**Background**

Clinics that fit people who have lost a hand below the elbow order arms from a catalogue, by size and side. They need an affordable myoelectric prosthetic arm with moving fingers, a socket and a battery, worn through a working day. This brief covers the large right arm, at 200 a year.

**Goals**

- The hand makes a pinch, a three-finger grip, a key grip and a carrying hook.
- Fingers close from fully open within 1.5 s. Thumb and index finger pinch with at least 5 N.
- The arm lifts 8 kg on the palm with the forearm level, and carries 13 kg in hooked fingers with the arm hanging.
- A fingertip withstands 50 N backward, as when the open hand pushes a door.
- An object stays held if the battery runs flat.
- With the other hand alone, the wearer turns the wrist through at least 150°, and it stays where it is put.
- The muscle sensors stay on the skin when the limb's surface moves by 2 mm.
- The lining that touches the limb comes out for washing.

**Constraints**

- Mass with battery: at most 750 g.
- Hand: at most 200 mm from wrist to longest fingertip, and 85 mm across the palm without the thumb. Epicondyles to wrist: at most 270 mm.
- Limb: round, 66 to 70 mm across, ending 120 mm below the epicondyles. The elbow must bend to 90° with an upper arm 80 mm thick.
- Battery: the clinics' removable pack, 7.4 V, 2,600 mAh, 5 A, 38 × 20 × 70 mm, 115 g, charged in a desk charger.
- Use: indoors and in dry weather, with sweat in the socket.
- Works cost: at most 2,500 euros.

The designer's answer:

**What the loads do to a finger**

Two cases size the hand. With 13 kg hooked, each finger carries 128 / 4 = 32 N about 22 mm from its knuckle. A tendon with an 8 mm lever then holds 32 × 22 / 8 = 88 N; I design for 87 N. The door push is worse for the joints: 50 N acts 74 mm from the middle knuckle, which makes 3,700 N mm. For the forearm the hard case is 80 N on the level palm, 72 mm beyond the wrist.

**Where four motors fit**

A motor in each finger would avoid cords. But a 12 mm gearmotor with encoder and shaft is 32 + 10 = 42 mm long, and the knuckle and mid joint are only 35 mm apart. Motors in the forearm would bring the mass nearer the elbow. Their cords would then cross a turning wrist beside the electric leads, and a longer limb would take their room. The motors go in the palm and pull cords; springs reopen the fingers.

The motors stand side by side at 13.5 mm pitch. A fifth lane would widen the palm from about 80 to 93.5 mm, over the limit of 85. So ring and little finger share a motor through a balance bar, and the other hand swings the thumb. This also saves the price of a motor.

The palm's room is 65 mm long. Motor, shaft and 29.5 mm of screw in line need 71.5 mm, so a 20:22 gear pair folds each screw back beside its motor. The thumb's ball fills the space in front of the index motor, so that screw sits to the side.

**A screw that keeps the grip**

A 10-24 UNC screw has a lead angle of 4.7° against a friction angle of about 6.6°, so it locks without current or a brake. The price is efficiency, taken as 40% with bearings. Each motor gives 33 N mm at the 1 A driver limit:

33 × 1.1 × 0.95 × 2π × 0.40 / 1.058 × 0.82 × 0.85 = 57 N in the tendon at the finger.

In a pinch the tendon's lever at the mid joint is 4.3 mm, so the index tip presses with 57 × 4.3 / 40 = 6.1 N, less about 0.3 N for the return springs. The knuckle's peak is 0.40 N m. The thumb has 0.58 N m, about 9 N at its pad. Continuous torque is a quarter of peak, which suffices because the motor works only while the grip tightens. The nut moves at 16.9 mm/s and a finger takes 17 mm of cord, so it closes in 1.0 s.

A thrust bearing rated at 480 N static takes each screw's pull, 174 N at worst in the shared lane. Bronze nuts slide on 2.5 mm steel rods, which keep the cord's offset pull from tilting them on the thread. The gear plate is milled aluminium, because bearing seats, rod holes and motor pilots must keep their centre distances.

**Fingers that wrap what they hold**

One 0.8 mm polyethylene braid passes both joints of a finger. No link couples them, so the finger settles round an object. The cord bends over ceramic eyelets and steel dowels instead of nylon. Its spliced eye lies on a brass cleat at the fingertip and holds about 0.8 × 800 = 640 N. Two extension springs straighten each finger.

Against the door push, square shoulders end extension. They bear about 5.3 mm behind the pin, so the pin sees 3,700 / 5.3 ≈ 700 N. That calls for tempered 420 steel in the 3 mm finger pins, and for a knuckle tenon of 8 × 10.9 mm.

**A thumb posed by hand**

The thumb is pinned to a ball that turns on two 4 mm stubs. A spring plunger drops into notches at −35, −18, 0, 20 and 70° for tripod, pinch, open, key and hook. The tendon crosses the swivel's axis between the stubs, so posing the thumb hardly changes its length.

**A wrist between hand and cuff**

A 26.7 mm hub turns in a collar with 24 notches, one every 15°. A button on the back of the hand withdraws two teeth, and a lug ends the turn at ±90°. The collar's spigot sits 13.5 mm deep in the forearm, so bending passes through spigot and shoulder and not through the three screws.

**A stock socket that hangs on the elbow**

A socket made to each limb's scan fits better, but it cannot be ordered from a catalogue and adds work to every arm. I use a round stock liner with flutes and 48 vents inside a lattice frame with a 2.6 mm wall. Two wings narrow by 6.2 mm a side above the epicondyles and hang the arm there. A dial and lace draw a panel onto the limb. In front the liner ends 47 mm short of the epicondyles; the upper arm needs 40.

The pack lies lengthwise between limb and wrist. Each muscle sensor rides on foam, stands 2.4 mm proud and gives 3 mm.

**Nylon without tools, soft parts with them**

Nineteen different nylon pieces, many of them with channels and hollows, would need nineteen moulds for 200 arms a year. The cost aim rules that out, so they are sintered in PA12. Holes that need fit are reamed where a tool can reach them, and hollows have openings for the powder. The liner and grip pads need a closed, soft surface; they are moulded in TPU, and the two keys in silicone. Pins, cleats and lead screws are turned. Motors, bearings, eyelets, dowels, electrodes, dial and pack are bought.

**Leads through a turning wrist**

Four stalled motors draw 4 A, within the pack's 5 A and the fuse. The arm harness runs up the wrist's axis through a bore at least 11 mm wide. It is tied on each side, so the turn becomes twist over about 41 mm. On the main board the electrodes' connector has seven poles and the motors' have six, so their plugs cannot be exchanged.

**Building and restringing**

Fingers and motor block are built on the bench. Thumb and wrist go onto the palm first. Then the block is screwed in, and after it the fingers. Each tendon is threaded from its cleat down to its nut or the balance bar and knotted through a window in the palm. Board, forearm, cover and palm pads follow. The pads peel off to reach screws and windows, so a cord can be replaced without removing the motors.

**Check against the brief**

- Grips: met by the five thumb positions. In the hook position the thumb is parked and does not close.
- Closing time: met by calculation, 1.0 s against 1.5.
- Pinch: about 5.8 N by calculation, against 5. The losses are assumed, and 14% more would use up the margin, so it is to be measured. Ring and little finger get half a tendon's pull each, about 3 N.
- 8 kg on the palm: to be tested. I estimate 22 MPa in the frame, against 42 across its layers.
- 13 kg hooked: to be tested. The thrust bearings carry 174 of 480 N, the spliced eyes 87 of 640 N; the palm's lugs are estimated at 20 MPa. The stopper knots, weaker than the splices, and the wings' hold on the epicondyles have still to be worked out.
- 50 N on a fingertip: to be tested. The tongue's ears round the pin should fail first, at about 70 N, which is a thin margin; if they fall short, they must be thickened.
- Grip with a flat battery: expected by calculation, 4.7° against an assumed 6.6°. Grease and vibration narrow that margin, so it is to be tested; a screw that creeps needs a finer thread.
- Letting go with a flat battery: missed. It needs a charged pack, which could tie the wearer to a stair rail or keep someone's hand clamped. Before any arm goes to a wearer, the hand must get a release that the other hand can work without current or tools. I have yet to work out how it slackens all four lanes under load, with up to 174 N on the shared screw, where it fits in the full palm, and what keeps a knock from dropping the 13 kg. The model doesn't have this release.
- Wrist: met, 180° against 150°, in 15° steps.
- Sensor contact: skin at the liner's bore can recede 2.4 mm, over the 2 mm asked. But the bore is 68.2 mm at the sensors, so a limb of 66 mm there leaves 1.3 mm: missed, until the sensors stand further in. Signal quality is to be tested.
- Washing: met, the liner folds and comes out.
- Mass: not yet shown. The specified budget is 336 + 115 + 150 = 601 g, but the pieces add up to 342 + 115 + 228 = 685 g. That is only 65 g under 750 g, so a whole arm must be weighed, and 84 g over my budget, which I must redo.
- Sizes: met. The hand is 178 of 200 mm long, the palm about 80 of 85 mm wide, and epicondyles to wrist 243 of 270 mm.
- Limb and elbow: met by geometry for a limb that tapers like the liner's bore, from about 70 to 66 mm. Its end has 2.6 mm to spare and the elbow 7 mm. An even 66 or 70 mm needs a trial fitting. A limb that is not round will fit less well.
- Battery: met, with 0.3 mm at each side of the pack, 0.2 mm at each end, and 4 A of its 5 A. Whether it lasts a working day is open; the draw at rest and per grip must be worked out.
- Indoor use with sweat in the socket: to be tested, mainly on the foam and the sensors.
- Cost: not costed, so the 2,500 euros stay open until every piece is priced. Sintering without tools, four motors and shared finger parts serve it.

There are no seals, so the hand must stay out of rain and washing-up water. Some walls inside the crowded palm are only about 0.9 mm thick.

design.py (build123d, millimetres) builds the pieces and their assembly, and ends with product, the parts list, where each made piece names the folder of its shop programs. Its other words: bodies: what moves as one, the first standing still; joins: how the copies of a body hold; joints: a tree, each at 0 in the pose drawn; after: joints that move first; holds_by: the pair that keeps a setting, or hand, or load; flexible: thin and springy; stops: copies that meet at the end of a range; couples: gears, screws, belts and cables; followers: pushed along until they touch; springs: their two ends; cables: drawn only; order: each copy with the way it comes from, and how far; show: about six seconds of the product at work; stands: false if it is held, hung or bolted down; mounted: what a wall, door or bench holds; carries: the load of its use; yearly: how many are made in a year; spec: the ratings, loads, sizes and flows of such a product; drives: what moves each axis; tools: tool points with their payload; harnesses: wires and cables with their ends, holds and runs, cut to length. Part 1 of 4:

FILE: design.py
"""Right myoelectric prosthetic arm: a four-motor tendon hand on a lattice below-elbow socket."""
import functools
import math

from build123d import *
from build123d.topology import SkipClean


# The hand's frame: z = 0 at the top of the forearm, +x toward the thumb, +y out of the back of the hand.
ARM = 275  # wrist to the tips of the liner's wings
GAP = 0.3  # between printed pieces that move
FIT = 0.15  # between printed pieces that don't
TIGHT, PRESS, RUN = 0.06, 0.02, 0.05  # on a pin's diameter: press in nylon, which is knurled too; press in metal, with retaining compound; running play
BOND, GLUE, FILL = 0.02, 0.05, 0.25  # a side, in a bonded seat: in metal; in reamed nylon; in nylon as sintered, with a gap-filling epoxy
DRILL_POINT = 0.6  # 118 degrees: depth over radius

# Standard parts
CSK = {2: (4.48, 1.24, 1.3), 3: (6.72, 1.86, 2)}  # ISO 10642 head: across, high, key
CAP = {1.6: (3, 1.6, 1.5), 2: (3.8, 2, 1.5), 3: (5.5, 3, 2.5)}  # ISO 4762 head
WAFER = (5, 0.6, 1.3, 4)  # M2 wafer head screw: head across, high, key, length
CLEAR = {1.6: 1.8, 2: 2.2, 3: 3.4, 4: 4.3}
MOUNT_CLEAR = 2.4  # M2, ISO 273 medium: the motor block's six screws pass from one sintered piece into another
INSERT = {2: 3, 3: 4, 4: 5}  # length of the heat-set inserts
BEARING, BEARING_SEAT = (3, 6, 2), 6.02  # MR63: bore, outside, width; its outer ring slides in the seat, so it takes none of the tendon's pull
THRUST, THRUST_SEAT, THRUST_WASHER = (3, 8, 3.5), (8.2, 3), 1  # F3-8M thrust ball bearing, 480 N static; its pocket, which leaves the centring to the MR63: across, deep
DOWEL, BIG_DOWEL, ROD = 1.5, 2, 2.5
CORD, CHANNEL = 0.8, 1.8  # tendon of UHMWPE braid, 800 N, and its ways
EYELETS = {"palm": (1.2, 3, 3, 2), "finger": (1.2, 4, 3, 1.55), "swivel": (1.6, 7, 5, 2.6)}  # polished ceramic: bore, outside, length, radius under the cord

# Palm. Rows: z, x0, x1, y0, y1, fullness of palm and of back, swell under the thumb
PALM = [(6.8, -27.5, 27.5, -27.5, 27.5, 2, 2, 0), (9.5, -27.6, 27.6, -27.5, 27.5, 2, 2, 0.7), (14.5, -31.3, 30.5, -27.6, 27.4, 2.2, 2.2, 8.5),
        (22.5, -36.4, 33, -27, 27, 2.6, 2.8, 10), (31, -39, 33.5, -25, 26.2, 3, 3.6, 8), (47, -41.6, 33, -21.5, 24.4, 3.4, 4, 11),
        (57, -42.7, 32.5, -19.8, 22.9, 3.6, 4, 13), (68, -43.8, 31.6, -18.2, 20.8, 3.7, 4, 6), (79, -45, 29.5, -16.4, 18, 3.8, 4, 0.5),
        (86, -44.6, 28, -14.6, 15.2, 3.8, 4.5, 0), (91, -44.4, 27.2, -11.5, 13, 3.8, 5, 0), (98, -44.2, 26.4, -6, 10.2, 3.8, 6, 0)]
BASE = PALM[0][0]
SWELL_AT, SWELL_WAY, SWELL_WIDE = -43, (0.52, -0.85), 17  # bearing on the section, direction, half width
WALL, PAD, COVER = 1.9, 1.5, 1.8
LEDGE = 1.2  # under the cover's rim
THIN_WALL = 0.9  # left beside holes and channels inside the palm
FLOOR, CEILING = 12, 77  # of the room in the palm
BACK_X = -6  # centre line of the back
CREASES = {-1: [(-28.5, 23.8, 34), (-35, 17, 76)], 1: [(21, 24, 34), (21.5, 17, 76)]}  # the flanks fall from them at 45 degrees
CREASE_BLEND = 4
COVER_Y, COVER_FOOT, COVER_TOP, COVER_SAG = 9.5, 27, 84, 3.5
OPENING = (33.4, 75.5)  # z
LEDGE_SIDES = [(-45, -25), (25, 40)]  # x
COVER_TIP = 1  # room under a cover screw's insert
COVER_SCREWS = [(BACK_X, 80.8), (BACK_X - 19, 80.1), (BACK_X + 19, 80.1), (BACK_X - 9.5, 30.2), (BACK_X + 9.5, 30.2),
                (-31.5, 30.3), (23.5, 30.3), (-37.5, 78.6), (23.3, 78.6)]
KEYS, GREY_CORNER = {"lit": (62.5, 14), "grey": (49.5, 6.5)}, 2.4  # z, width
KEY_RIM, KEY_SEAT, BEZEL = 1, 18.2, 0.9
POCKET_W, POCKET_Z, POCKET_Y, POCKET_CORNER, POCKET_RIM = 23, (13, 25), 23.5, 3, 1.2  # round the wrist catch
DISC_D, DISC_AT, DISC_HIGH = 17, (3.5, 21), 0.6
DISC_BACK = (26.8, 15.5)  # x, z of the step inside the wall behind each disc
YOKE_W, YOKE_Z, YOKE_SEAM, HEEL_SEAM_Z, SEAM, SEAM_DEEP = 46, 15.8, 1.5, 23.5, 0.4, 0.8
SIDE_SCREWS, SIDE_Y, SIDE_GRIP = (41, 49, 57), -2, 4.8  # z, y: they hold the motor block from the little finger's side
VENTS, VENT_D = [(-6, 37), (-5, 73)], 2.5  # y, z: openings on that side; the beeper's sound reaches them round the board
# Palm pad and thumb surround from the front: x, z
PAD_ARC = [(24.5, 81), (16, 76), (7.5, 69), (0, 59.5), (-3.8, 47.5), (-4.5, 35), (-3.5, 23.5)]
PAD_SEAM = [PAD_ARC[k:k + 3] for k in (0, 2, 4)]
PAD_EDGE = [[(-40.5, 83.2), (-40.3, 72), (-39.3, 55.5), (-37, 41), (-34, 31)], [(-34, 31), (-27, 26), (-18, 23.5), (-3.5, 23.5)],
            [(24.5, 81), (23, 86.6)], [(23, 86.6), (3, 87.9), (-13, 86.2), (-28, 84.3), (-40.5, 83.2)]]
SURROUND_EDGE = [[(-3.5, 23.5), (0, 17.5), (6, 15), (14, 15.5)], [(14, 15.5), (14, 18)],
                 [(14, 18), (7.4, 26), (5.1, 36), (8, 46.5), (14, 53.5), (20, 56)], [(20, 56), (23, 60.5), (29.5, 62)], [(29.5, 62), (27.5, 72), (24.5, 81)]]
# Ribs: centre line, width at each end
RIB_HIGH = 1.1
PALM_RIBS = [([(14, 85.5), (16.5, 83.5), (19, 81.5)], 2, 2), ([(9.5, 85), (12.5, 82.5), (16, 79.5)], 2.2, 2.2),
             ([(4.5, 85), (9, 81.5), (13, 77.5)], 2.4, 2.6), ([(-1.5, 85), (4.5, 80.5), (10, 75.5)], 3, 3),
             ([(-7.5, 84), (0, 78.5), (7, 72.5)], 3.5, 3), ([(-15, 83), (-5, 77), (4, 70)], 3.9, 3.5),
             ([(-23.5, 81.5), (-10.5, 75), (1, 66.5)], 4.1, 3.5), ([(-32.5, 80), (-16, 73), (-1.5, 63)], 4.2, 3.9),
             ([(-38.5, 76.5), (-20, 69), (-4, 58.5)], 4.5, 4.2), ([(-38.5, 71), (-21, 64.5), (-5.5, 53.5)], 4.4, 4.2),
             ([(-38.5, 65.5), (-21.5, 59), (-7.5, 47.5)], 4.4, 4.5), ([(-37.5, 59.5), (-21, 52.5), (-8, 41)], 4.5, 4.5),
             ([(-36.5, 53.5), (-20.5, 46), (-8.5, 33)], 4.5, 4.7), ([(-35.5, 47), (-21, 39), (-10, 26.5)], 4.2, 4.2),
             ([(-34.5, 41), (-24, 34.5), (-15.5, 25.5)], 4.2, 4.1), ([(-33, 35), (-27.5, 31), (-22, 26.5)], 3.5, 3.1),
             ([(-39, 82), (-28, 83), (-13, 85), (3, 87), (21.5, 86)], 2, 1.4), ([(-39, 79.5), (-36.5, 80), (-34, 80.5)], 1.6, 1.2)]
PAD_RIM = 1.4, 2  # the rib along the arc: distance, width
SURROUND_FOLDS = [([(3.5, 17.5), (-1.5, 25.5), (-2, 39), (-0.5, 51.5), (4.5, 62), (13, 70.5), (23.5, 77.5)], 3.2, 3),
                  ([(10.5, 18), (5, 26), (3, 37), (6, 47.5), (11.5, 54.5), (19, 58.5)], 3, 3.2)]

# Fingers: x and z of the knuckle, fan, length of the distal segment, and where the tendon leaves the palm's room (x, y)
FINGERS = {"index": (18.2, 98, 5, 40, (22.5, -4)), "middle": (-0.3, 99, 1.5, 44, (-6, -11.6)),
           "ring": (-18.8, 97, -1.5, 42, (-24, -10.9)), "little": (-37.3, 94, -5, 37, (-32.2, -11.3))}
KNUCKLE_Y, PROXIMAL, FLEX = 1.5, 35, 90
# Rows of a limb: z, half width, y0, y1, fullness
PROXIMAL_ROWS = [(-8, 7.2, -6.9, 6.9, 3.6), (4, 7.4, -6.9, 7, 3.4), (15, 7.2, -6.9, 7, 3), (25, 6.8, -6.9, 6.8, 3.2), (35, 6.8, -6.6, 6.6, 3.8), (43, 6.6, -6.4, 6.4, 3.8)]
DISTAL_ROWS = [(-7.5, 6.6, -6.6, 6.7, 3.4), (3, 6.6, -6.6, 6.6, 3.4), (9, 6.3, -6.8, 6.2, 3)]
TIP_ROWS = [(-24, 5.8, -7, 4.8, 2.5), (-17, 6.4, -10.4, 2.5, 2.4), (-10, 6.9, -12.7, -0.1, 2.4), (-5, 6.1, -13, -2.6, 2.3),
            (-2, 4.5, -12.3, -4.8, 2.2), (-0.5, 2.5, -11, -6.8, 2), (0, 0.7, -9.6, -8.4, 2)]  # z from the tip
KNUCKLE_R, JOINT_R = 7.2, 6.85  # ends of the forks
TONGUE_W, TONGUE_L, TONGUE_R = 8, 7, 4.2
TONGUE_EAR_AT, TONGUE_EAR_R = (0.8, 1.7), 5  # a knuckle's ears over its pin, which pulls on them with 700 N when 50 N push the fingertip back
STOP_GAP = 0.05  # at the shoulders that end extension
PIVOT, PIVOT_SEAT, PIVOT_HEAD, PIVOT_HEAD_H, PIVOT_FACE = 3, 3.3, 7.5, 0.9, 6.3
PIVOT_DIMPLE = 2, 0.6  # a drill's point in the head
PIVOT_END, PIVOT_PLAY, PIVOT_TAP = 6.5, 0.1, (4.8, 6.2)  # a screw seats on the finger pin's end, so far clear of the cheek; its thread and hole
# The tenon is as deep as the tongue: 50 N on the middle fingertip stress it to 28 MPa backward and 37 sideways, of the nylon's 48.
TENON, TENON_Y, TENON_CORNER, TENON_SCREW, TENON_SCREW_Y = 19, (-3.2, 7.7), 2.2, 15, -13.7
TENON_POCKET = 5  # width of the pockets between the tenons
TONGUE_FORK, TONGUE_LINE = (4, 52), 0.25  # the Y on the tongue's back: z and angle of its branches; its depth
SWEEP = 9.6  # below the knuckle, for the closed finger's pad
PALM_EXIT, CORD_Y = (0.8, -5.5, -10.2), -3.2  # the tendon leaves the palm beside the tenon's screw
GROOVE_W, GROOVE_Y, GROOVE_Z = 2.4, -2.1, 6.2  # its way past the distal segment's tongue
WINDOW_W, WINDOW_Z, HOOK_SLOT_Z = 6.4, 19.3, 14
SIDE_RIB, SIDE_RIB_AT, SIDE_RIB_X = (12, 2.6), (-0.8, 12), 7.75  # length and width; y and z
SPRING_D, KNUCKLE_WIRE, JOINT_WIRE, SPRING_WAY, SPRING_Y = 4, 0.5, 0.45, 4.6, 2.9
ANCHOR, KNUCKLE_HOOK, JOINT_HOOK = (2.8, 3.7), (2.8, 18.8), (2.8, 21.5)  # y, z of the springs' anchors: in a tongue, and in the proximal segment
GUIDE, DOWEL_L = (-4.3, 25.7), 10  # y, z of the dowel that guides the tendon across the window
# In a pinch the tendon's levers are 7.3 at the knuckle and 4.3 at the mid joint, nearly as the pad's distances from them, so the pad presses and doesn't skid.
TONGUE_GUIDE, NOSE_R = (-4.2, 4.4), 2.45  # y, z of the dowel in the distal segment that sets the second lever, and the nose round it
GRIP_Z, GRIP_L, GRIP_W, GRIP_Y, GRIP_H, GRIP_PITCH = 12, 15, 13.2, -6.2, 3.1, 2.1  # proximal pad
GRIP_NOTCH_W, GRIP_NOTCH_L, GRIP_NOTCH_R, GRIP_DRAFT = 3.6, 2.8, 0.8, 2  # the tendon's way through its end when the knuckle is bent
PEG, PEG_H = 2.4, 1.2  # keys of the pads
GRIP_PEGS, TIP_PEGS, THUMB_PEGS = ([(-x, y), (x, y)] for x, y in ((3.6, 0), (3, -15), (5, -13)))
TIP_SEAT, TIP_SLOPE, TIP_PAD = -10.6, 14, 22  # the tip pad's seat: y at the tip, angle, length
TIP_GROOVES = {"finger": (5.8, 3.4, 5), "index": (9.8, 2.6, 4)}  # first, pitch, count
TIP_SCREW, SEAM_Z = 10, 13
CLEAT_D, CLEAT_WASHER = 5, 1.4  # the ring round the tip screw's head
CLEAT_L, CLEAT_POST, CLEAT_RIM = 3, (3.2, 1.1), (0.6, 0.3)  # the tendon's spliced eye lies round the post, and leaves over the coned rim
CLEAT_DEEP = CLEAT_WASHER + CLEAT_POST[1]
LOOP_R, LOOP_Z = (CLEAT_POST[0] + CORD) / 2, CORD / 2 - CLEAT_DEEP  # the eye's centre line, from the screw's head
SPLICE_WAY, LEGS_WAY = 2, (4.8, 1.4, 9)  # channel of the splice; flat mouth for the eye's legs: wide, high, long

# Thumb
MOUND_AT, MOUND_LEAN, MOUND_R, MOUND_H, MOUND_GAP = (25.5, -23, 36), 3, 19.2, 17, 0.4
SOCKET_WALL = 1.3
MOUND_FOLDS = [[(-36, 6), (-22, -7), (5, -11), (34, -7), (50, 6)], [(-42, -10), (-16, -24), (20, -28), (62, -20)], [(-32, -33), (-5, -41), (25, -44), (55, -40)]]  # bearing, elevation
OPPOSE, DETENTS = (-35, 70), {"tripod": -35, "pinch": -18, "open": 0, "lateral": 20, "hook": 70}
SWIVEL_PIN, SWIVEL_PIN_Z, PULLER = 4, (13.4, 21.5), (3, 4)  # a stub at each pole; its end has an M2 thread for a puller: thread, hole
EYE, EYE_BEARING = 9, 130  # the tendon crosses the swivel's axis through an eyelet between the stubs
STOP_AT, STOP_DEG, STOP_DEEP, STOP_H, STOP_SLOT = 125, 32, 1.9, 4.4, 3.4  # lug that ends the swivel's turn, parted by the plunger's slot
TRACK_R, TRACK_W, TRACK_T, TRACK_SPAN, NOTCH_DEG, NOTCH_DEEP = MOUND_R - STOP_DEEP - MOUND_GAP, 3.9, 1.9, 29.4, 70, 1.55  # steel floor of the lug's groove
PLUNGER_D, PLUNGER_L, PLUNGER_BALL, PLUNGER_OUT, PLUNGER_BOSS = 4, 9, 2.5, 0.8, 7.6
THUMB_AT, THUMB_LEAN, THUMB_FLEX = (1.5, -14, 5.5), 40, (-20, 40)
THUMB_ROWS = [(-9, 9.6, -8.2, 8.2, 3.6), (2, 10, -8.2, 8.3, 3.6), (14, 9.8, -8, 8.3, 3.2), (27, 9.4, -7.6, 8, 2.8), (44, 10.6, -8, 8.4, 2.8), (53, 10.6, -10, 6.5, 3),
              (63, 9.7, -13, 1.5, 3.4), (68.5, 9, -14, -2.5, 3.6), (70.4, 8.2, -13.4, -5, 3.6), (71, 7, -11.8, -7.4, 3.6)]
THUMB_L, THUMB_R, THUMB_W, THUMB_FACE = THUMB_ROWS[-1][0], 8.5, 20, 9.4
THUMB_TONGUE, THUMB_SLOT, THUMB_SLOT_END, THUMB_SEAM_Z = 10, 5.4, 20, 32
THUMB_ANCHOR, THUMB_HOOK, THUMB_SPRING_D, THUMB_WIRE = (4.3, 2.5), (4.5, 22), 4.5, 0.55
THUMB_SEAT, THUMB_SLOPE, THUMB_PAD, THUMB_CLEAT_Z, THUMB_HOLLOW = -11, 17, 25, 17, (27, 64)
TIP_ZONE, THUMB_ZONE = (TIP_PAD, 8), (THUMB_PAD, 14)  # length and end radius of the tip pads
PULLEY_AT, PULLEY_R, PULLEY_D, PULLEY_W, PULLEY_PIN = (-3.6, -7, 73.7), 3, 7.4, 2.4, (-3.4, 4.6)  # where the tendon meets it, from its lead screw; the dowel's ends

# Motor block
LANE, MOTOR_Y, FACE_Z, PLATE, END_PLATE, FRAME_L = 13.5, 6.5, 60.5, 5.5, 3, 29.5
MODULE, MOTOR_TEETH, SCREW_TEETH, GEAR_W, BACKLASH = 0.5, 20, 22, 2, 0.05
CENTRES = MODULE * (MOTOR_TEETH + SCREW_TEETH) / 2
MOTORS = {lane: (-28.5 + LANE * k, MOTOR_Y) for k, lane in enumerate(("ring", "thumb", "middle", "index"))}
SCREWS = {lane: (x + CENTRES, y) if lane == "index" else (x, y - CENTRES) for lane, (x, y) in MOTORS.items()}
TIES, TIE_SEAT = [(x + LANE / 2, y) for (x, _), y in zip(MOTORS.values(), (-1.3, -3.5, -3.5))], (2.5, 4.3)  # in the end plate their screws have play: hole, counterbore
END_Z, GEAR_HUB, TOP_FLOAT = FACE_Z - FRAME_L, 0.3, 0.3  # with the screw on its thrust bearing, the upper MR63 floats so far over its lip
GEAR_Z, SHOULDER_Z = FACE_Z + PLATE + TOP_FLOAT + GEAR_HUB, FACE_Z + THRUST_SEAT[1] - THRUST[2]
GEAR_SEAT = 2.6  # the screw gear is pressed up to the journal's shoulder
GUARD_WALL, GUARD_SCREWS = 0.8, [(x, 1.6) for x, _ in TIES[1:]]  # of the gear cover
GUARD_TOP, GUARD_CORNER = GEAR_Z + GEAR_W + GAP + GUARD_WALL, [(27.7, 7.5), (22.2, 13.1)]  # it ends at the palm's wall, the back cover and the board
MOTOR_W, MOTOR_H, GEARBOX_L, CAN_L, MOTOR_L = 12, 10, 9, 15, 32  # 12 mm micro metal gearmotor
SHAFT, SHAFT_FLAT, SHAFT_L, BOSS, FACE_SCREWS, FACE_GRIP = 3, 2.5, 10, 4, 9, 3.6
ENCODER_Z = FACE_Z - GEARBOX_L - CAN_L - 3
LEAD_D, LEAD, SHOULDER_D, FLOAT = 4.826, 25.4 / 24, 3.8, 0.5  # 10-24 UNC; the lower bearing floats so far over its lip
PLATE_RIM, END_RIM, BEARING_LIP = 5.2, 4.3, 5.2
STROKE, TRAVEL, THUMB_PULL = 21, 17, 0.19  # a nut's room; a finger takes 11 at the knuckle and 6 at the mid joint, and the rest is for the cord's settling; mm a degree of the thumb
ROD_BORE, BUFFER, BUFFER_BORE = 2.53, 1, 2.2  # in a nut; the O-ring that is stretched over each end of a guide rod
NUT_W, NUT_H, NUT_LUG, NUT_REACH, NUT_TOP, NUT_AIR = 7.2, FRAME_L - STROKE - 2 * BUFFER, 3, 8.5, FACE_Z - BUFFER, 0.4
ROD_AT, CORD_AT, KNOT_CORNER, BALANCER_ROD_AT = (1.4, -6.4), (-2.2, -7.1), (-0.7, -3.6, 2), (6.2, -2.2)  # from the lead screw
ROD_L, INDEX_TURN, CORD_NOTCH_AT, CORD_NOTCH = 36, 15, (-3, -7.4), 3.2  # the index nut is turned away from the thumb's socket
ACCESS_W, ACCESS = 4.5, [(-32.3, 50, 77.5), (-24.2, 50, 75), (-17.2, 48, 69), (-3.7, 58, 75)]  # x and z of the stringing windows under the pads
ACCESS_HOLES = [((-2.5, -10, 54), (-2.5, -30, 54)), ((21.5, -2, 55), (17, -30, 65))]
YOKE_FACE, BALANCE_PIN, BALANCE_SPAN, BALANCE_T, BALANCE_H = 5.6, 3, 4.3, 2.8, 6
FRAME_FRONT, CRADLE_Z = -7.5, (37, 50)
MOUNTS, MOUNT_Y = [(TIES[1][0], 39), (TIES[1][0], 53.5), (TIES[2][0], 53.5)], -16.2
LUGS, LUG_Y = [(-11.2, -6.8), (2.3, 7.5)], -10.3  # x of the palm's lugs, which reach over the gear plate to LUG_Y
LUG_RIBS = (2.4, 5.2)  # widths of the ribs that prop them against the ceiling; the first leaves the middle finger's eyelet its way in

# Board
BOARD_X, BOARD_Z, BOARD_Y, BOARD_T, BOARD_CORNER = (-32, 21.6), (38, 72), 14, 1, 1
BOARD_SCREWS = [(TIES[0][0], 47.5), (TIES[0][0], FACE_Z + 2), (TIES[2][0], FACE_Z + 2)]
SPACER = (2.2, 4.5, 1)  # keeps the board off the gear plate
SOCKETS = {"J1": (-27, 41.3), "J2": (-17.1, 41.3), "J3": (-7.2, 41.3), "J4": (16.4, 41.3), "J5": (4.6, 43.1), "J6": (16.1, 53), "J7": (-28, 62.5)}  # x, z
SWITCH_H, KEY_PLAY, KEY_TRAVEL, KEY_LUG = 1.6, 0.2, 0.6, (1.6, 1)  # B3U-1000P, which closes within 0.25
BUZZER_AT, BUZZER_D, BUZZER_H = (-17, -3), 10, 3  # vibration motor

# Wrist
WRIST_D, WRIST_H, WRIST_TURN = 55, 20, 90
COLLAR_TOP = BASE - GAP
RECESS_D, WEB, HUB_D, BORE, RETAINER_D, RETAINER_T = 44, (-2.5, 0.5), 27, 12, 35, 5.5
SKIRT_D, LUG_DEG, LUG_T = 42, 20, 2.9
WRIST_PCD, HAND_TIE_Z = 19.4, -11
EAR_X, EAR_Z, EAR_Y, EAR_W = 16, 11.5, (7, 12.5), 7
NOTCHES, TOOTH_W, TOOTH_L, CATCH_STROKE = 24, 2.8, 1.3, 2.5  # the teeth leave their notches even when the catch tilts in its guides
CATCH_W, CATCH_Y, CATCH_Z, CATCH_H, CATCH_FOOT = 15, (16.3, 19.8), 19, 7, 2.4
FOOT_W, FOOT_Y = 8.8, 15.5  # the catch's foot, which carries two teeth
CATCH_SPRING_Z, CATCH_SEAT, CATCH_SPRING_D, CATCH_WIRE = 15, 8.3, 4.5, 0.5
FRAME_SCREWS, FRAME_SCREW_Z = (-11, 19, 195), -7.5

# Forearm: r, z of its outline
FOREARM, FOREARM_BLEND, FOREARM_WALL = [(28.2, 0), (28.4, -22), (36.5, -40), (42, -190)], 25, 2.6
COLUMNS, STRUT, LATTICE_Z, RAISED = 24, 1.9, (-1.2, -172), 0.3
PANEL_DEG, PANEL_Z = 41, (-177, -60)
FRAME_RIM, FRAME_RIM_DEG, PANEL_CORNER = 2.4, 52, 2  # a rim inside the wall borders the windows of battery and panel; corner radius of the panel's window
PANEL_SCREWS = [(-24, -54), (4, -54)]  # bearing, z
DIAL_AT, DIAL_D, DIAL_BASE, DIAL_H = (43, -38), 26, 22, (3.5, 7)
LACE_DEG, LACE_Z, LACE_OUT, LACE_WAY, LACE_WINDOW = 55, (-58, -122), (-0.5, 1.2), 2.2, (5, 12)  # its channel; sunk and on the surface; windows: length, pitch
CROSSINGS, LACE_R = (-150, -172), 6  # the lace crosses the panel over the limb
CUFF_Z, CUFF_SEAM_Z = -13, -10
MAGNETS, MAGNET = [(124, -47), (176, -80), (124, -150), (208, -150)], (5, 2)
DIMPLE_AT, EYELET_AT = (118, -32), (135, -76)
BATTERY, BATTERY_R, BATTERY_AT = (38, 20, 70), 8, (0, -21, -79)
TUB_WALL, TUB_Z, TUB_SCREWS, SCOOP_W = 2, (-114.2, -32.5), (-26, -120.8), 20
CLIP_Z, CLIP_Y, BARB = (-101, -69), -28.4, 0.8  # the cradle's sprung arms
CONTACTS_AT, CONTACT_PITCH, CONTACT_BLOCK, CONTACT_SUNK = (6, -100), 2.54, (10.2, 2.6, 2.8), 0.3  # x, z: off centre, so that a pack put in wrongly misses them
CONTACT_TAIL, CONTACT_HOLE = (0.7, 2.6), 1  # a spring pin's tail, across and long, and its plated hole
DOCK_Y, DOCK_W, DOCK_Z, DOCK_T, DOCK_SCREWS = -6.8, 20, (-9, 21), 1.6, [(-7, -6), (7, -6), (-7, 7)]  # from the contacts
ARM_TIE_Z = -52
LINER_WALL, FLUTE, FLUTE_W, LINER_END, LINER_Z = 1.4, 3, 2, -119, (-142, -186.8)
LINER_VENT, LINER_VENTS_Z = 5, (-150, -163, -176)
ELBOW_Z = -243  # the epicondyles
BRIM_Z = ELBOW_Z + 47, ELBOW_Z + 15  # in front (+x) it clears an upper arm of 80 mm, bent past 90 degrees; behind, the point of the elbow
WING, WING_W = [(37.6, -215), (37.6, ELBOW_Z), (31.4, ELBOW_Z - 22), (33.4, -ARM)], (56, 36, 14)  # the liner's r, z up to the epicondyles and above them; width at root and tip, corner
ELECTRODE, ELECTRODE_CORNER, ELECTRODE_Z = (14, 26, 4.6), 2, -166
ELECTRODE_EARS, ELECTRODE_PROUD = (30, 1.6), 1.6  # its ears, long and thick, lie behind the liner's wall; its face stands so far inside it
CUSHION_T, CUSHION_SQUEEZE, CUSHION_BACK = 6, 1, 1.4  # foam behind an electrode: free, and squeezed with the socket empty; the frame's wall behind it

LOW = (Align.CENTER, Align.CENTER, Align.MIN)
HIGH = (Align.CENTER, Align.CENTER, Align.MAX)
CUT = Mode.SUBTRACT


def rod(a, b, d):
    """A cylinder of diameter d from a to b."""
    a, b = Vector(a), Vector(b)
    return Solid.make_cylinder(d / 2, (b - a).length, Plane(a, z_dir=b - a))


def block(x0, x1, y0, y1, z0, z1):
    return Solid.make_box(x1 - x0, y1 - y0, z1 - z0, Plane((x0, y0, z0)))


def facing(at, way):
    """A place whose z points that way."""
    return Plane(Vector(at), z_dir=Vector(way)).location


def polar(r, degrees, z=0):
    return Vector(r * math.cos(math.radians(degrees)), r * math.sin(math.radians(degrees)), z)


def point(place, *xyz):
    return (place * Pos(*xyz)).position


def way_of(place, *xyz):
    return point(place, *xyz) - place.position


def turned(profile):
    """A solid of revolution about z through (r, z) corners."""
    return Solid.revolve(Face(Wire.make_polygon([(r, 0, z) for r, z in profile])), 360, Axis.Z)


def countersink(d, depth, above=6, clear=None):
    """Room for an ISO 10642 head at z = 0, and its clearance hole."""
    r, hole = CSK[d][0] / 2, (clear or CLEAR[d]) / 2
    return turned([(0, above), (r + 0.1, above), (r + 0.1, 0.1), (hole, hole - r), (hole, -depth), (0, -depth)])


def insert_hole(d, tip=1.5, above=0.5):
    """Seat of a heat-set insert from z = 0 down, and room for the screw's tip."""
    r, clear, length = (d + 1) / 2, CLEAR[d] / 2, INSERT[d]
    return turned([(0, above), (r, above), (r, -length), (clear, -length), (clear, -length - tip), (0, -length - tip)])


def eyelet_seat(name, above, play=GLUE):
    """Bonded seat of an eyelet from z = 0 down, and its way in."""
    _, d, length, _ = EYELETS[name]
    r = d / 2 + play
    return turned([(0, above), (r + FIT, above), (r + FIT, 0), (r, -0.3), (r, -length), (r - 0.1, -length), (0, -length - DRILL_POINT * (r - 0.1))])


def cleat_seat(beyond):
    """Room for a cleat's washer at z = 0, the cleat's reamed seat, and a way out for its swarf."""
    r, way, floor = CLEAT_D / 2, CLEAR[2] / 2, -CLEAT_DEEP - CLEAT_L
    return turned([(0, 3), (r + FIT, 3), (r + FIT, -CLEAT_DEEP), (r, -CLEAT_DEEP - 0.3), (r, floor), (r - 0.1, floor),
                   (way, floor - DRILL_POINT * (r - 0.1 - way)), (way, floor - beyond), (0, floor - beyond)])


def between(rows, s, stops=None):
    """The row at s, on curves that pass through the rows and never overshoot them."""
    stops = stops or [r[0] for r in rows]
    rates = [[(v - u) / (t1 - t0) for u, v in zip(a, b)] for a, b, t0, t1 in zip(rows, rows[1:], stops, stops[1:])]
    slopes = [rates[0], *([2 * p * q / (p + q) if p * q > 0 else 0 for p, q in zip(a, b)] for a, b in zip(rates, rates[1:])), rates[-1]]
    k = sum(s > t for t in stops[1:-1])
    h = stops[k + 1] - stops[k]
    t = (s - stops[k]) / h
    return [(1 + 2 * t) * (1 - t) ** 2 * a + t * (1 - t) ** 2 * h * p + t * t * (3 - 2 * t) * b + t * t * (t - 1) * h * q
            for a, b, p, q in zip(rows[k], rows[k + 1], slopes[k], slopes[k + 1])]


def squarish(degrees, n):
    """A point of the unit superellipse: n = 2 is round, 6 nearly square."""
    c, s = math.cos(math.radians(degrees)), math.sin(math.radians(degrees))
    r = (abs(c) ** n + abs(s) ** n) ** (-1 / n)
    return r * c, r * s


def hoop(points):
    return Wire([Edge.make_spline([Vector(p) for p in points], periodic=True, parameters=list(range(len(points) + 1)))])


def limb(rows, count=22):
    """A smooth solid along z through rows (z, half width, y0, y1, fullness)."""
    stops = [0]
    for a, b in zip(rows, rows[1:]):
        stops.append(stops[-1] + math.hypot(b[0] - a[0], 2 * max(abs(v - u) for u, v in zip(a[1:4], b[1:4]))))
    even = [between(rows, stops[-1] * k / (count - 1), stops) for k in range(count)]
    return Solid.make_loft([hoop([(half * u, (y0 + y1) / 2 + (y1 - y0) / 2 * v, z) for u, v in (squarish(18 * k - 90, n) for k in range(20))])
                            for z, half, y0, y1, n in even])


def limb_seam(rows, z, y0):
    """A fine groove round a limb, behind y0."""
    _, half, front, back, n = between(rows, z)
    with BuildPart() as seam:
        with BuildSketch(Plane.XY.offset(z)):
            with Locations((0, y0)):
                Rectangle(30, 30, align=(Align.CENTER, Align.MIN))
            add(Face(hoop([((half - 0.45) * u, (front + back) / 2 + ((back - front) / 2 - 0.45) * v) for u, v in (squarish(18 * k - 90, n) for k in range(20))])), mode=CUT)
        extrude(amount=SEAM / 2, both=True)
    return seam.part


def bead(stations):
    """A rounded ridge through stations (point, outward normal, width, height)."""
    hoops = []
    for k, (at, normal, wide, high) in enumerate(stations):
        along = stations[min(k + 1, len(stations) - 1)][0] - stations[max(k - 1, 0)][0]
        across = normal.cross(along).normalized()
        hoops.append(hoop([at - normal * (high * math.cos(j * math.pi / 4)) + across * (wide / 2 * math.sin(j * math.pi / 4)) for j in range(8)]))
    return Solid.make_loft(hoops)


def palm_point(z, degrees, room=False):
    _, x0, x1, y0, y1, n_palm, n_back, swell = between(PALM, z)
    if room:
        y0, y1, swell = y0 + PAD - 0.2, y1 - (COVER + LEDGE - WALL), 0.3 * swell

    def plain(a):
        back = (1 + math.tanh(3 * math.sin(math.radians(a)))) / 2
        u, v = squarish(a, n_palm + (n_back - n_palm) * back)
        return Vector((x0 + x1) / 2 + (x1 - x0) / 2 * u, (y0 + y1) / 2 + (y1 - y0) / 2 * v, z)

    at = plain(degrees)
    return at + Vector(*SWELL_WAY) * (swell * math.exp(-((at - plain(SWELL_AT)).length / SWELL_WIDE) ** 2))


def palm_normal(z, degrees, room=False):
    at = palm_point(z, degrees, room)
    return (palm_point(z, degrees + 0.1, room) - at).cross(palm_point(z + 0.1, degrees, room) - at).normalized()


@functools.cache
def palm_body(under=0.0, z0=PALM[0][0], z1=PALM[-1][0], room=False):
    """The palm's skin, or the surface so far under it."""
    count, hoops = round((z1 - z0) / 3.2), []
    for z in (z0 + (z1 - z0) * k / count for k in range(count + 1)):
        points = []
        for degrees in range(180, 540, 10):
            n = palm_normal(z, degrees, room) if under else Vector(1, 0, 0)
            points.append(palm_point(z, degrees, room) - Vector(n.X, n.Y) * (under / (n.X ** 2 + n.Y ** 2)))
        hoops.append(hoop(points))
    return Solid.make_loft(hoops)


def flank(side, under=0.0):
    """The plane of the back's bevelled flank on that side."""
    a, b = map(Vector, CREASES[side])
    return Plane(a, x_dir=b - a, z_dir=(b - a).cross(Vector(1, -side, 0))).offset(-under)


def bevelled(body, under=0.0):
    return body.cut(*(flank(side, under) * block(-60, 90, -40, 40, 0, 30) for side in (-1, 1)))


@functools.cache
def palm_skin():
    """The outside of palm and cover: the flanks are blended into back and sides."""
    with BuildPart() as skin:
        add(bevelled(palm_body()))
        fillet([edge for side in (-1, 1) for edge in skin.faces().filter_by(flank(side))[0].edges()], CREASE_BLEND)
    return skin.part


def on_skin(x, z, side=-1):
    """Point and outward normal of the palm (-1) or the back (1) at x, z."""
    low, high = 0, 180
    for _ in range(16):
        mid = (low + high) / 2
        low, high = (mid, high) if palm_point(z, side * mid).X > x else (low, mid)
    at, normal = palm_point(z, side * low), palm_normal(z, side * low)
    for plane in map(flank, (-1, 1)):
        if (over := (at - plane.origin).dot(plane.z_dir)) > 0:
            at, normal = at - Vector(0, over / plane.z_dir.Y, 0), plane.z_dir
    return at, normal


def rib(line, wide0, wide1, high):
    """A ridge on the palm along a curve through (x, z) points, with rounded ends."""
    curve = Edge.make_spline([(x, z) for x, z in line])
    length, nose = curve.length, min(2.2, curve.length / 4)
    count = max(round((length - 2 * nose) / 4), 2)
    stops = [(0, 0.25), (0.35 * nose, 0.72), *((nose + (length - 2 * nose) * k / count, 1) for k in range(count + 1)), (length - 0.35 * nose, 0.72), (length, 0.25)]
    stations = []
    for s, full in stops:
        flat = curve @ (s / length)
        at, normal = on_skin(flat.X, flat.Y)
        stations.append((at - normal * (0.75 - 0.6 * full), normal, (wide0 + (wide1 - wide0) * s / length) * full, high * full))
    return bead(stations)


def shadow(curves):
    """A prism from the palm's middle forward, bounded by curves through (x, z) points."""
    lines = [[(x, 0, z) for x, z in curve] for curve in curves]
    return Solid.extrude(Face(Wire([Edge.make_three_point_arc(*line) if len(line) == 3 else Edge.make_spline(line) for line in lines])), (0, -45, 0))


@functools.cache
def arm_line():
    with BuildLine() as line:
        FilletPolyline([(r, 0, z) for r, z in FOREARM], radius=FOREARM_BLEND)
    return line.wire()


@functools.cache
def arm_rows():
    return sorted((p.Z, p.X) for p in (arm_line() @ (k / 200) for k in range(201)))


def arm_r(z):
    return between(arm_rows(), z)[1]


def on_arm(degrees, z, out=0.0):
    """A place on the forearm: z points outward, y toward the wrist."""
    slope = (arm_r(z - 0.5) - arm_r(z + 0.5))
    return Plane(polar(arm_r(z) + out, degrees, z), polar(1, degrees + 90), polar(1, degrees, slope)).location


def on_mound(bearing, elevation):
    """Unit vector from the mound's centre."""
    return polar(math.cos(math.radians(elevation)), bearing, math.sin(math.radians(elevation)))


def hooked(a, b, pin, wire):
    """Place and fitted length of an extension spring on two pins along x, each at (y, z)."""
    a, b = Vector(0, *a), Vector(0, *b)
    way = (b - a).normalized()
    return Plane(a - way * ((pin + wire) / 2), Vector(1, 0, 0).cross(way), way).location, round((b - a).length + pin + wire, 2)


# Places in the hand's frame
HAND = Pos(0, 0, ARM)
KNUCKLES = {name: Pos(x, KNUCKLE_Y, z) * Rot(0, fan, 0) for name, (x, z, fan, *_) in FINGERS.items()}
JOINTS = {name: place * Pos(0, 0, PROXIMAL) for name, place in KNUCKLES.items()}
MOUND = Pos(MOUND_AT) * Rot(0, MOUND_LEAN, 0)
THUMB_ROOT = Pos(THUMB_AT) * Rot(THUMB_LEAN, 0, 0) * Rot(0, 0, 180)  # in the mound; the thumb's pad looks along its -y
THUMB_OPEN = THUMB_ROOT * Rot(THUMB_FLEX[0], 0, 0)
THUMB = MOUND * THUMB_ROOT
POLES = [MOUND * Rot(180, 0, 0), MOUND]
SWIVEL_EYE = facing(polar(EYELETS["swivel"][2] / 2, EYE_BEARING, EYE), polar(1, EYE_BEARING))
TRACK = Rot(0, 0, STOP_AT - sum(OPPOSE) / 2) * Pos(0, 0, -TRACK_T / 2)
THUMB_CLEAT = Pos(0, between(THUMB_ROWS, THUMB_CLEAT_Z)[2] + 0.1, THUMB_CLEAT_Z) * Rot(90, 0, 0)
PLUNGER = MOUND * facing(polar(TRACK_R + FIT, STOP_AT), -polar(1, STOP_AT))
PLUNGER_INSERT = PLUNGER * Pos(0, 0, -PLUNGER_BOSS) * Rot(180, 0, 0)
LANES = {lane: Pos(x, y) * Rot(0, 0, INDEX_TURN * (lane == "index")) for lane, (x, y) in SCREWS.items()}
PLAIN_LANES = ("thumb", "middle", "index")
NUTS = {lane: place * Pos(0, 0, NUT_TOP + THUMB_FLEX[0] * THUMB_PULL * (lane == "thumb")) for lane, place in LANES.items()}
RODS = [tuple(point(place, *(ROD_AT if lane in PLAIN_LANES else BALANCER_ROD_AT)))[:2] for lane, place in LANES.items()]
CORD_NOTCHES = [tuple(point(LANES[lane], *CORD_NOTCH_AT))[:2] for lane in PLAIN_LANES]
PALM_WAYS = {name: (Vector(x, y, CEILING), point(KNUCKLES[name], math.copysign(PALM_EXIT[0], x - knuckle_x), *PALM_EXIT[1:])) for name, (knuckle_x, *_, (x, y)) in FINGERS.items()}
PALM_EYES = [facing(ends[k], ends[k] - ends[1 - k]) for k in (0, 1) for ends in PALM_WAYS.values()]
FINGER_EYE = facing((0, CORD_Y, TONGUE_L + STOP_GAP), (0, 0, -1))
BALANCER = NUTS["ring"] * Pos(0, -YOKE_FACE - 0.1, -NUT_H / 2) * Rot(90, 0, 0)
THUMB_CORD = point(LANES["thumb"], *PULLEY_AT)
TO_EYE = Vector(*tuple(point(MOUND, 0, 0, EYE) - THUMB_CORD)[:2]).normalized()
PULLEY = Plane(THUMB_CORD + TO_EYE * PULLEY_R, TO_EYE, (-TO_EYE.Y, TO_EYE.X, 0)).location
THUMB_WAY = point(PULLEY, *polar(PULLEY_R, -53)), point(MOUND, 0, 0.6, EYE)
BOARD = Plane((0, BOARD_Y, 0), (-1, 0, 0), (0, 1, 0)).location
COVER_HEADS = [facing(*on_skin(x, z, 1)) * Pos(0, 0, -0.25) for x, z in COVER_SCREWS]
COVER_INSERTS = [place * Pos(0, 0, -COVER) for place in COVER_HEADS]
SIDE_HEADS = [facing((between(PALM, z)[1] + 0.45, SIDE_Y, z), (-1, 0, 0)) for z in SIDE_SCREWS]
SIDE_INSERTS = [place * Pos(0, 0, -SIDE_GRIP) for place in SIDE_HEADS]
TENON_HEAD = facing((0, TENON_SCREW_Y, -TENON_SCREW), (0, -1, 0))
TENON_INSERT = facing((0, TENON_Y[0], -TENON_SCREW), (0, -1, 0))
GRIP = Pos(0, GRIP_Y, GRIP_Z) * Rot(90, 0, 0)
THUMB_TIP = Pos(0, THUMB_SEAT, THUMB_L) * Rot(90 + THUMB_SLOPE, 0, 0)
KNUCKLE_SPRING = hooked(ANCHOR, KNUCKLE_HOOK, DOWEL, KNUCKLE_WIRE)
JOINT_SPRING = hooked(JOINT_HOOK, (ANCHOR[0], PROXIMAL - ANCHOR[1]), DOWEL, JOINT_WIRE)
THUMB_SPRING = hooked(tuple(point(Rot(THUMB_FLEX[0], 0, 0), 0, *THUMB_ANCHOR))[1:], THUMB_HOOK, BIG_DOWEL, THUMB_WIRE)
CATCH_SPRING = facing((0, CATCH_SEAT, CATCH_SPRING_Z), (0, 1, 0)), CATCH_Y[0] - CATCH_SEAT
WRIST_SCREWS = [polar(WRIST_PCD / 2, a) for a in (30, 150, 270)]
SPIGOT_R = FOREARM[0][0] - FOREARM_WALL - FIT
FRAME_HEADS = [facing(polar(arm_r(FRAME_SCREW_Z), a, FRAME_SCREW_Z), polar(1, a)) for a in FRAME_SCREWS]
FRAME_INSERTS = [facing(polar(SPIGOT_R - 0.1, a, FRAME_SCREW_Z), polar(1, a)) for a in FRAME_SCREWS]
TAB = 2  # the tabs of panel and cradle, which lie on the frame
TAB_INSERTS = [on_arm(a, z, RAISED - 0.1) for a, z in (*PANEL_SCREWS, *((270, z) for z in TUB_SCREWS))]
TAB_HEADS = [place * Pos(0, 0, TAB - 0.2) for place in TAB_INSERTS]
DIAL, DIAL_OUTLET = on_arm(*DIAL_AT) * Pos(0, 0, 0.5), Rot(0, 0, -60) * Pos(DIAL_BASE / 2 + 2.5)
ELECTRODES = [on_arm(a, ELECTRODE_Z, -FOREARM_WALL - FLUTE - LINER_WALL - ELECTRODE_PROUD) for a in (90, 270)]
DOCK = Plane((CONTACTS_AT[0], DOCK_Y, CONTACTS_AT[1]), (-1, 0, 0), (0, 1, 0)).location


def tip_seat(length):
    """The seat of a fingertip's pad: z out of the finger, y toward the tip."""
    return Pos(0, TIP_SEAT, length) * Rot(90 + TIP_SLOPE, 0, 0)


def tip_head(length):
    """The head of the screw that keeps the tendon on its cleat, on the back of the fingertip; y looks toward the joint."""
    return Pos(0, between(TIP_ROWS, -TIP_SCREW)[3], length - TIP_SCREW) * Rot(-68, 0, 0) * Pos(0, 0, -0.35)


def across(y, z, length):
    """The place of a pin that lies along x."""
    return Pos(-length / 2, y, z) * Rot(0, 90, 0)


# ---------------------------------------------------------------- palm

def cover_zone(grow=0.0):
    """All that lies behind the cover's seam."""
    with BuildPart() as zone:
        with BuildSketch(Plane.XZ.offset(-COVER_Y)):
            with BuildLine():
                top = ThreePointArc(*((BACK_X + 42 * k, COVER_TOP + grow - COVER_SAG * k * k) for k in (-1, 0, 1)))
                Polyline(top @ 1, (BACK_X + 42, COVER_FOOT - grow), (BACK_X - 42, COVER_FOOT - grow), top @ 0)
            make_face()
        extrude(amount=-25)
    return zone.part


@functools.cache
def under_cover():
    return bevelled(palm_body(COVER, COVER_FOOT - 3, COVER_TOP + 3), COVER)


def under_pads():
    return palm_body(PAD, 13, 91)


def ball(grow=0.0):
    """The thumb's mound, flat at both poles."""
    with BuildPart() as mound:
        Sphere(MOUND_R + grow, rotation=(0, 0, 20))
        Box(60, 60, 2 * (MOUND_H + min(grow, GAP) + max(grow - MOUND_GAP, 0)), mode=Mode.INTERSECT)
    return mound.part


def tenon(play=0.0):
    """A knuckle block's tenon, or its mortise; the screw draws it onto the front face."""
    with BuildPart() as shank:
        add(block(-TONGUE_W / 2 - play, TONGUE_W / 2 + play, TENON_Y[0], TENON_Y[1] + play, -TENON, 0))
        fillet(shank.edges().filter_by(Axis.Z).group_by(Axis.Y)[-1], TENON_CORNER + play)
    return shank.part


def knuckle_room(left, right):
    """What the palm leaves free for a finger's fork, its pad and its knuckle block."""
    with BuildPart() as room:
        with BuildSketch(Plane.YZ.offset(-left)):
            Circle(KNUCKLE_R + GAP + 0.1)
            Polygon((-25, -SWEEP), (-2.6, -SWEEP), (-2.6, -1.5), (25, -1.5), (25, 20), (-25, 20), align=None)
        extrude(amount=left + right)
        add(tenon(FIT))
    return room.part


def gear_room():
    """What palm and cover leave free for the index screw's gear."""
    return Pos(SCREWS["index"]) * rod((0, 0, GEAR_Z - 0.5), (0, 0, GEAR_Z + GEAR_W + 0.5), MODULE * (SCREW_TEETH + 2) + 0.9)


def heel_seams():
    """The yoke's seam, a fine one across it and one upright below it, two pockets on the back of the heel, and the rim of a disc on each side."""
    with BuildPart() as seams:
        with BuildSketch(Plane.XZ.offset(-COVER_Y - 2.5)):
            with Locations((0, YOKE_Z)):
                RectangleRounded(YOKE_W, 30, 4, align=(Align.CENTER, Align.MIN))
            offset(amount=-YOKE_SEAM, mode=CUT)
            with Locations((0, COVER_FOOT - 1.5)):
                Rectangle(80, 40, align=(Align.CENTER, Align.MIN), mode=CUT)
            with Locations((-EAR_X, YOKE_Z + 5), (EAR_X, YOKE_Z + 5)):
                RectangleRounded(4.5, 4, 0.8)
            with Locations((0, HEEL_SEAM_Z)):
                Rectangle(YOKE_W - YOKE_SEAM, SEAM)
            Rectangle(SEAM, POCKET_Z[0] + 1, align=(Align.CENTER, Align.MIN))
        extrude(amount=-20)
        with BuildSketch(Plane.YZ):
            with Locations(DISC_AT):
                Circle(DISC_D / 2)
                Circle(DISC_D / 2 - 0.8, mode=CUT)
        extrude(amount=45, both=True)
        add(palm_body(SEAM_DEEP, BASE - 1, 35), mode=CUT)
    return seams.part


def pocket_outline(grow=0.0):
    with BuildSketch() as outline:
        with Locations((0, sum(POCKET_Z) / 2)):
            Rectangle(POCKET_W + 2 * grow, POCKET_Z[1] - POCKET_Z[0] + 2 * grow)
        chamfer(outline.vertices(), POCKET_CORNER + 0.6 * grow)
        fillet(outline.vertices(), 1 + grow)
    return outline.sketch


def heel_bosses():
    """A disc on each side, and the rim of the catch's pocket inside the yoke."""
    with BuildPart() as bosses:
        with BuildSketch(Plane.XZ.offset(-POCKET_Y)):
            add(pocket_outline(POCKET_RIM))
            Rectangle(YOKE_W, 2 * (YOKE_Z + YOKE_SEAM + GAP), mode=CUT)
        extrude(amount=-8)
        add(rod((-45, *DISC_AT), (45, *DISC_AT), DISC_D - 2.2))
        add(palm_body(-DISC_HIGH, 10, 35), mode=Mode.INTERSECT)
    return bosses.part

def make_palm_chassis():
    half, rail, places = CATCH_W / 2 + GAP, (LANE - NUT_W) / 2 - NUT_AIR, list(KNUCKLES.values())
    valleys, foot = [(a.position + b.position) / 2 for a, b in zip(places, places[1:])], CSK[2][0] / 2 + 0.1 + THIN_WALL
    with BuildPart() as ledges:  # the cover's ledge runs on down both sides
        add([block(x0, x1, COVER_Y - LEDGE, 30, COVER_FOOT - 2 * LEDGE, OPENING[0]) for x0, x1 in LEDGE_SIDES])
        add(palm_body(COVER + LEDGE, COVER_FOOT - 6, OPENING[0] + 4), mode=CUT)
    with BuildPart() as room:
        add(bevelled(palm_body(WALL, FLOOR, CEILING, True), COVER + LEDGE))
        add(ledges.part, mode=CUT)
        add([Pos(0, DISC_AT[0]) * Rot(0, 0, a) * block(DISC_BACK[0], 40, -DISC_D / 2, DISC_D / 2, 0, DISC_BACK[1]) for a in (0, 180)], mode=CUT)  # behind the discs' seams
        add(MOUND * ball(MOUND_GAP + SOCKET_WALL), mode=CUT)
        add(PLUNGER * rod((0, 0, 0), (0, 0, -PLUNGER_BOSS), PLUNGER_D + 3.6), mode=CUT)
        add(block(-13.5, 13.5, CATCH_Y[1], 30, 0, POCKET_Z[1] + 1.8), mode=CUT)  # behind the catch's pocket
        for side in (-1, 1):  # over the wrist plate's ears
            add(Pos(side * EAR_X) * block(-5.4, 5.4, EAR_Y[0] - 1.8, 30, 0, EAR_Z + 5.4), mode=CUT)
        for x, z in MOUNTS:  # bosses under the motor block: narrow between the nuts, wider round the screws' heads
            add([block(x - w, x + w, -30, y, z - 3.5, z + 3.5) for w, y in ((rail, FRAME_FRONT), (foot, MOUNT_Y + CSK[2][1]))], mode=CUT)
        for (x0, x1), wide in zip(LUGS, LUG_RIBS):  # they take the tendons' pull
            add(block(x0, x1, -30, LUG_Y, FACE_Z + PLATE + 0.05, FACE_Z + PLATE + 3.8), mode=CUT)
            add(block(x0, x0 + wide, -30, LUG_Y, GEAR_Z, CEILING), mode=CUT)
        add(PULLEY * block(-3, 3, -8, 2.1, -9, PULLEY_PIN[1]), mode=CUT)  # fork of the thumb's pulley
        add(block(GUARD_CORNER[0][0] + GAP, 35, -1, MOTOR_Y - 4, FACE_Z + PLATE + GAP, GUARD_TOP), mode=CUT)  # closes the gap beside the gear cover
        add([Pos(at.X) * block(-TENON_POCKET / 2, TENON_POCKET / 2, front, 11, CEILING - 1, at.Z - SWEEP - 3) for at, front in zip(valleys, (-11, -5, -5))])  # pockets between the tenons
        add([place * rod((0, 0, 0), (0, 0, -INSERT[2] - COVER_TIP - THIN_WALL), 5.4) & block(-50, 50, 0, 30, CEILING - THIN_WALL, COVER_TOP)
             for place in COVER_INSERTS if place.position.Z > CEILING], mode=CUT)  # under the upper cover screws
        add([place * rod((0, 0, 0.05), (0, 0, 8), 6) for place in SIDE_INSERTS], mode=CUT)
    with BuildPart() as palm:
        add(palm_skin())
        add(heel_seams(), mode=CUT)
        add(heel_bosses())
        add(room.part, mode=CUT)
        add(block(-50, 50, COVER_Y, 40, *OPENING), mode=CUT)
        add(block(20, SCREWS["index"][0] + PLATE_RIM + 0.5, MOTOR_Y - 3, 40, FACE_Z - 2.5, OPENING[1]), mode=CUT)
        add([gear_room(), block(20, gear_room().bounding_box().max.X - 0.05, MOTOR_Y, 40, GEAR_Z - GAP, GEAR_Z + GEAR_W + GAP)], mode=CUT)
        add([place * rod((0, 0, -1.2), (0, 0, -COVER - INSERT[2] + 0.1), 6) for place in COVER_HEADS])
        add([block(x - 2, x + 2, 0, 40, OPENING[1] - 1, CEILING - 0.6) for x, _ in MOTORS.values()], mode=CUT)  # the motor shafts' way in
        add(block(MOTORS["index"][0], GUARD_CORNER[0][0], 0, 40, GUARD_TOP, OPENING[1]), mode=CUT)  # and the gear cover's
        add(cover_zone(FIT) - under_cover(), mode=CUT)
        add([place * insert_hole(2, COVER_TIP) for place in COVER_INSERTS], mode=CUT)
        add(shadow(PAD_EDGE + SURROUND_EDGE) - under_pads(), mode=CUT)
        # knuckles: valleys between them, forks' rooms, tenon screws and tendon channels
        for valley in valleys:
            stations = [(*on_skin(valley.X, z, 1), deep) for z, deep in ((COVER_TOP - 0.5, -0.3), (88, 0.8), (92, 1.7), (95, 2.2), (99, 2.6))]
            add(bead([(at + normal * (4 - deep), -normal, 9, 4) for at, normal, deep in stations]), mode=CUT)
        for name, place in KNUCKLES.items():
            add(place * knuckle_room(15 if name == "little" else 9.4, 15 if name == "index" else 10.2), mode=CUT)
            add(place * TENON_HEAD * countersink(2, 13), mode=CUT)
            add(rod(*PALM_WAYS[name], CHANNEL), mode=CUT)
        add([place * eyelet_seat("palm", 3.5, FILL) for place in PALM_EYES[:4]], mode=CUT)  # no reamer reaches these
        add([place * eyelet_seat("palm", 3.5) for place in PALM_EYES[4:]], mode=CUT)
        # thumb: socket, stop lug, swivel pins, plunger, pulley and tendon
        add(MOUND * ball(MOUND_GAP), mode=CUT)
        with BuildSketch(Plane.XY.offset(END_Z)):  # the index nut's way past the socket's wall
            offset(LANES["index"] * plate_outline(nut_corners()), NUT_AIR)
        extrude(amount=FRAME_L, mode=CUT)
        add(MOUND * sector(MOUND_R - STOP_DEEP, MOUND_R + MOUND_GAP + 0.5, -STOP_H / 2, STOP_H / 2, STOP_AT, STOP_DEG))
        add([pole * turned([(0, 0), (SWIVEL_PIN / 2, 0), (SWIVEL_PIN / 2, SWIVEL_PIN_Z[1]), (SWIVEL_PIN / 2 + FIT, SWIVEL_PIN_Z[1] + 0.5), (SWIVEL_PIN / 2 + FIT, 38), (0, 38)]) for pole in POLES], mode=CUT)
        add(PLUNGER_INSERT * insert_hole(PLUNGER_D, 4), mode=CUT)
        add(MOUND * Rot(0, 0, STOP_AT) * block(TRACK_R, MOUND_R + MOUND_GAP + 0.1, -STOP_SLOT / 2, STOP_SLOT / 2, -STOP_H / 2 - MOUND_GAP, STOP_H / 2 + MOUND_GAP), mode=CUT)
        with BuildSketch(Plane(PULLEY)):
            RectangleRounded(PULLEY_D + 1, PULLEY_D + 1, 3)
        extrude(amount=PULLEY_W / 2 + GAP, both=True, mode=CUT)
        add(PULLEY * rod((0, 0, PULLEY_PIN[0]), (0, 0, PULLEY_PIN[1] + 1), BIG_DOWEL + 2 * GLUE), mode=CUT)
        leave, eye = THUMB_WAY
        add(facing(leave, eye - leave) * Solid.make_cone(CHANNEL / 2 + 0.1, CHANNEL + 0.3, (eye - leave).length) & palm_body(PAD + THIN_WALL, MOUND_AT[2], CEILING), mode=CUT)
        add([facing((x, MOUNT_Y, z), (0, -1, 0)) * countersink(2, 10, 10, MOUNT_CLEAR) for x, z in MOUNTS], mode=CUT)
        add([place * countersink(2, SIDE_GRIP, clear=MOUNT_CLEAR) for place in SIDE_HEADS], mode=CUT)
        add([rod((-30, y, z), (-50, y, z), VENT_D) for y, z in VENTS], mode=CUT)
        add([rod(*ends, ACCESS_W) for ends in ACCESS_HOLES], mode=CUT)
        with BuildSketch(Plane.XZ.offset(11)):
            for x, z0, z1 in ACCESS:
                with Locations((x, (z0 + z1) / 2)):
                    SlotOverall(z1 - z0, ACCESS_W, rotation=90)
        extrude(amount=20, mode=CUT)
        # wrist: cable bore, inserts, ears and their screws, the catch's pocket, window, slot and spring seat
        add(rod((0, 0, 0), (0, 0, FLOOR + 1), BORE), mode=CUT)
        add([facing(at + (0, 0, BASE), (0, 0, -1)) * insert_hole(3) for at in WRIST_SCREWS], mode=CUT)
        for x in (-EAR_X, EAR_X):
            add(Pos(x) * block(-EAR_W / 2 - FIT, EAR_W / 2 + FIT, EAR_Y[0] - FIT, EAR_Y[1], 0, EAR_Z + EAR_W / 2 + FIT), mode=CUT)
            add(rod((x, EAR_Y[0], EAR_Z), (x, 30, EAR_Z), CLEAR[3]), mode=CUT)
            add(rod((x, EAR_Y[1] + 4, EAR_Z), (x, 30, EAR_Z), CAP[3][0] + 0.7), mode=CUT)
        extrude(Plane.XZ.offset(-POCKET_Y) * pocket_outline(), amount=-8, mode=CUT)
        with BuildSketch(Plane.XZ.offset(-CATCH_Y[0])):
            with Locations((0, CATCH_Z)):
                RectangleRounded(2 * half, CATCH_H + 2 * GAP, 1.5)
        extrude(amount=-12, mode=CUT)
        add(block(-FOOT_W / 2 - GAP, FOOT_W / 2 + GAP, CATCH_SEAT + 0.2, CATCH_Y[1], 0, FLOOR + 1), mode=CUT)
        add(block(-4, 4, CATCH_SEAT - 2, CATCH_SEAT, FLOOR - 1, CATCH_SPRING_Z + 2.6))
        add(rod((0, CATCH_SEAT - 1, CATCH_SPRING_Z), (0, CATCH_SEAT + 0.7, CATCH_SPRING_Z), CATCH_SPRING_D - 2 * CATCH_WIRE - 0.3))
        with Locations((*BUZZER_AT, FLOOR + 1)):
            Cylinder(BUZZER_D / 2 + 0.1, 2.5, align=HIGH, mode=CUT)
    return palm.part


def key_outline(name, grow=0.0):
    wide = KEYS[name][1] + 2 * grow
    with BuildSketch() as outline:
        if name == "grey":
            RectangleRounded(wide, wide, GREY_CORNER + grow)
        else:
            Circle(wide / 2)
    return outline.sketch


def make_back_cover():
    with BuildPart() as cover:
        add(palm_skin())
        add(cover_zone(), mode=Mode.INTERSECT)
        add(under_cover().cut(*(rod((BACK_X, KEY_SEAT, z), (BACK_X, 30, z), d + 2 * KEY_RIM + 0.4) for z, d in KEYS.values())), mode=CUT)
        for name, (z, d) in KEYS.items():
            extrude(BOARD * Pos(-BACK_X, z) * key_outline(name, 0.2), amount=16, mode=CUT)
            add(Pos(BACK_X, KEY_SEAT, z) * block(-KEY_LUG[0] / 2 - 0.1, KEY_LUG[0] / 2 + 0.1, -1, KEY_LUG[1] + 0.2, -d / 2 - KEY_RIM - 0.3, 0), mode=CUT)
            add(facing(*on_skin(BACK_X, z, 1)) * turned([(0, -1.1), (d / 2 - 0.5, -1.1), (d / 2 + 2, 0.6), (0, 0.6)]), mode=CUT)
        z, r = KEYS["lit"][0], KEYS["lit"][1] / 2 + 0.4
        add(facing(*on_skin(BACK_X, z, 1)) * turned([(r, -1.3), (r + BEZEL, -1.3), (r + BEZEL, 0.2), (r + BEZEL - 0.2, 0.4), (r, 0.4)]))  # bezel
        add([place * countersink(2, 4) for place in COVER_HEADS], mode=CUT)
        add(gear_room(), mode=CUT)
    return cover.part


def pad_form(edge, ribs, high=RIB_HIGH):
    """A pad's ribbed face, solid behind."""
    with BuildPart() as form:
        add(palm_body())
        add(shadow(edge + PAD_SEAM), mode=Mode.INTERSECT)
        add([rib(line, wide0, wide1, min(high, 0.45 * wide0)) for line, wide0, wide1 in ribs])
    return form.part


def palm_pad_form():
    arc, (away, wide) = Edge.make_spline(PAD_ARC), PAD_RIM
    rim = [tuple(arc @ t + (arc % t).rotate(Axis.Z, -90) * away)[:2] for t in (0.02 + 0.95 * k / 8 for k in range(9))]
    return pad_form(PAD_EDGE, [*PALM_RIBS, (rim, wide, wide)])


def surround_form():
    return pad_form(SURROUND_EDGE, SURROUND_FOLDS, 1.2)


def make_palm_pad():
    with BuildPart() as pad:
        add(palm_pad_form())
        add(under_pads(), mode=CUT)
    return pad.part


def make_thumb_surround():
    with BuildPart() as surround:
        add(surround_form())
        add(under_pads(), mode=CUT)
    return surround.part
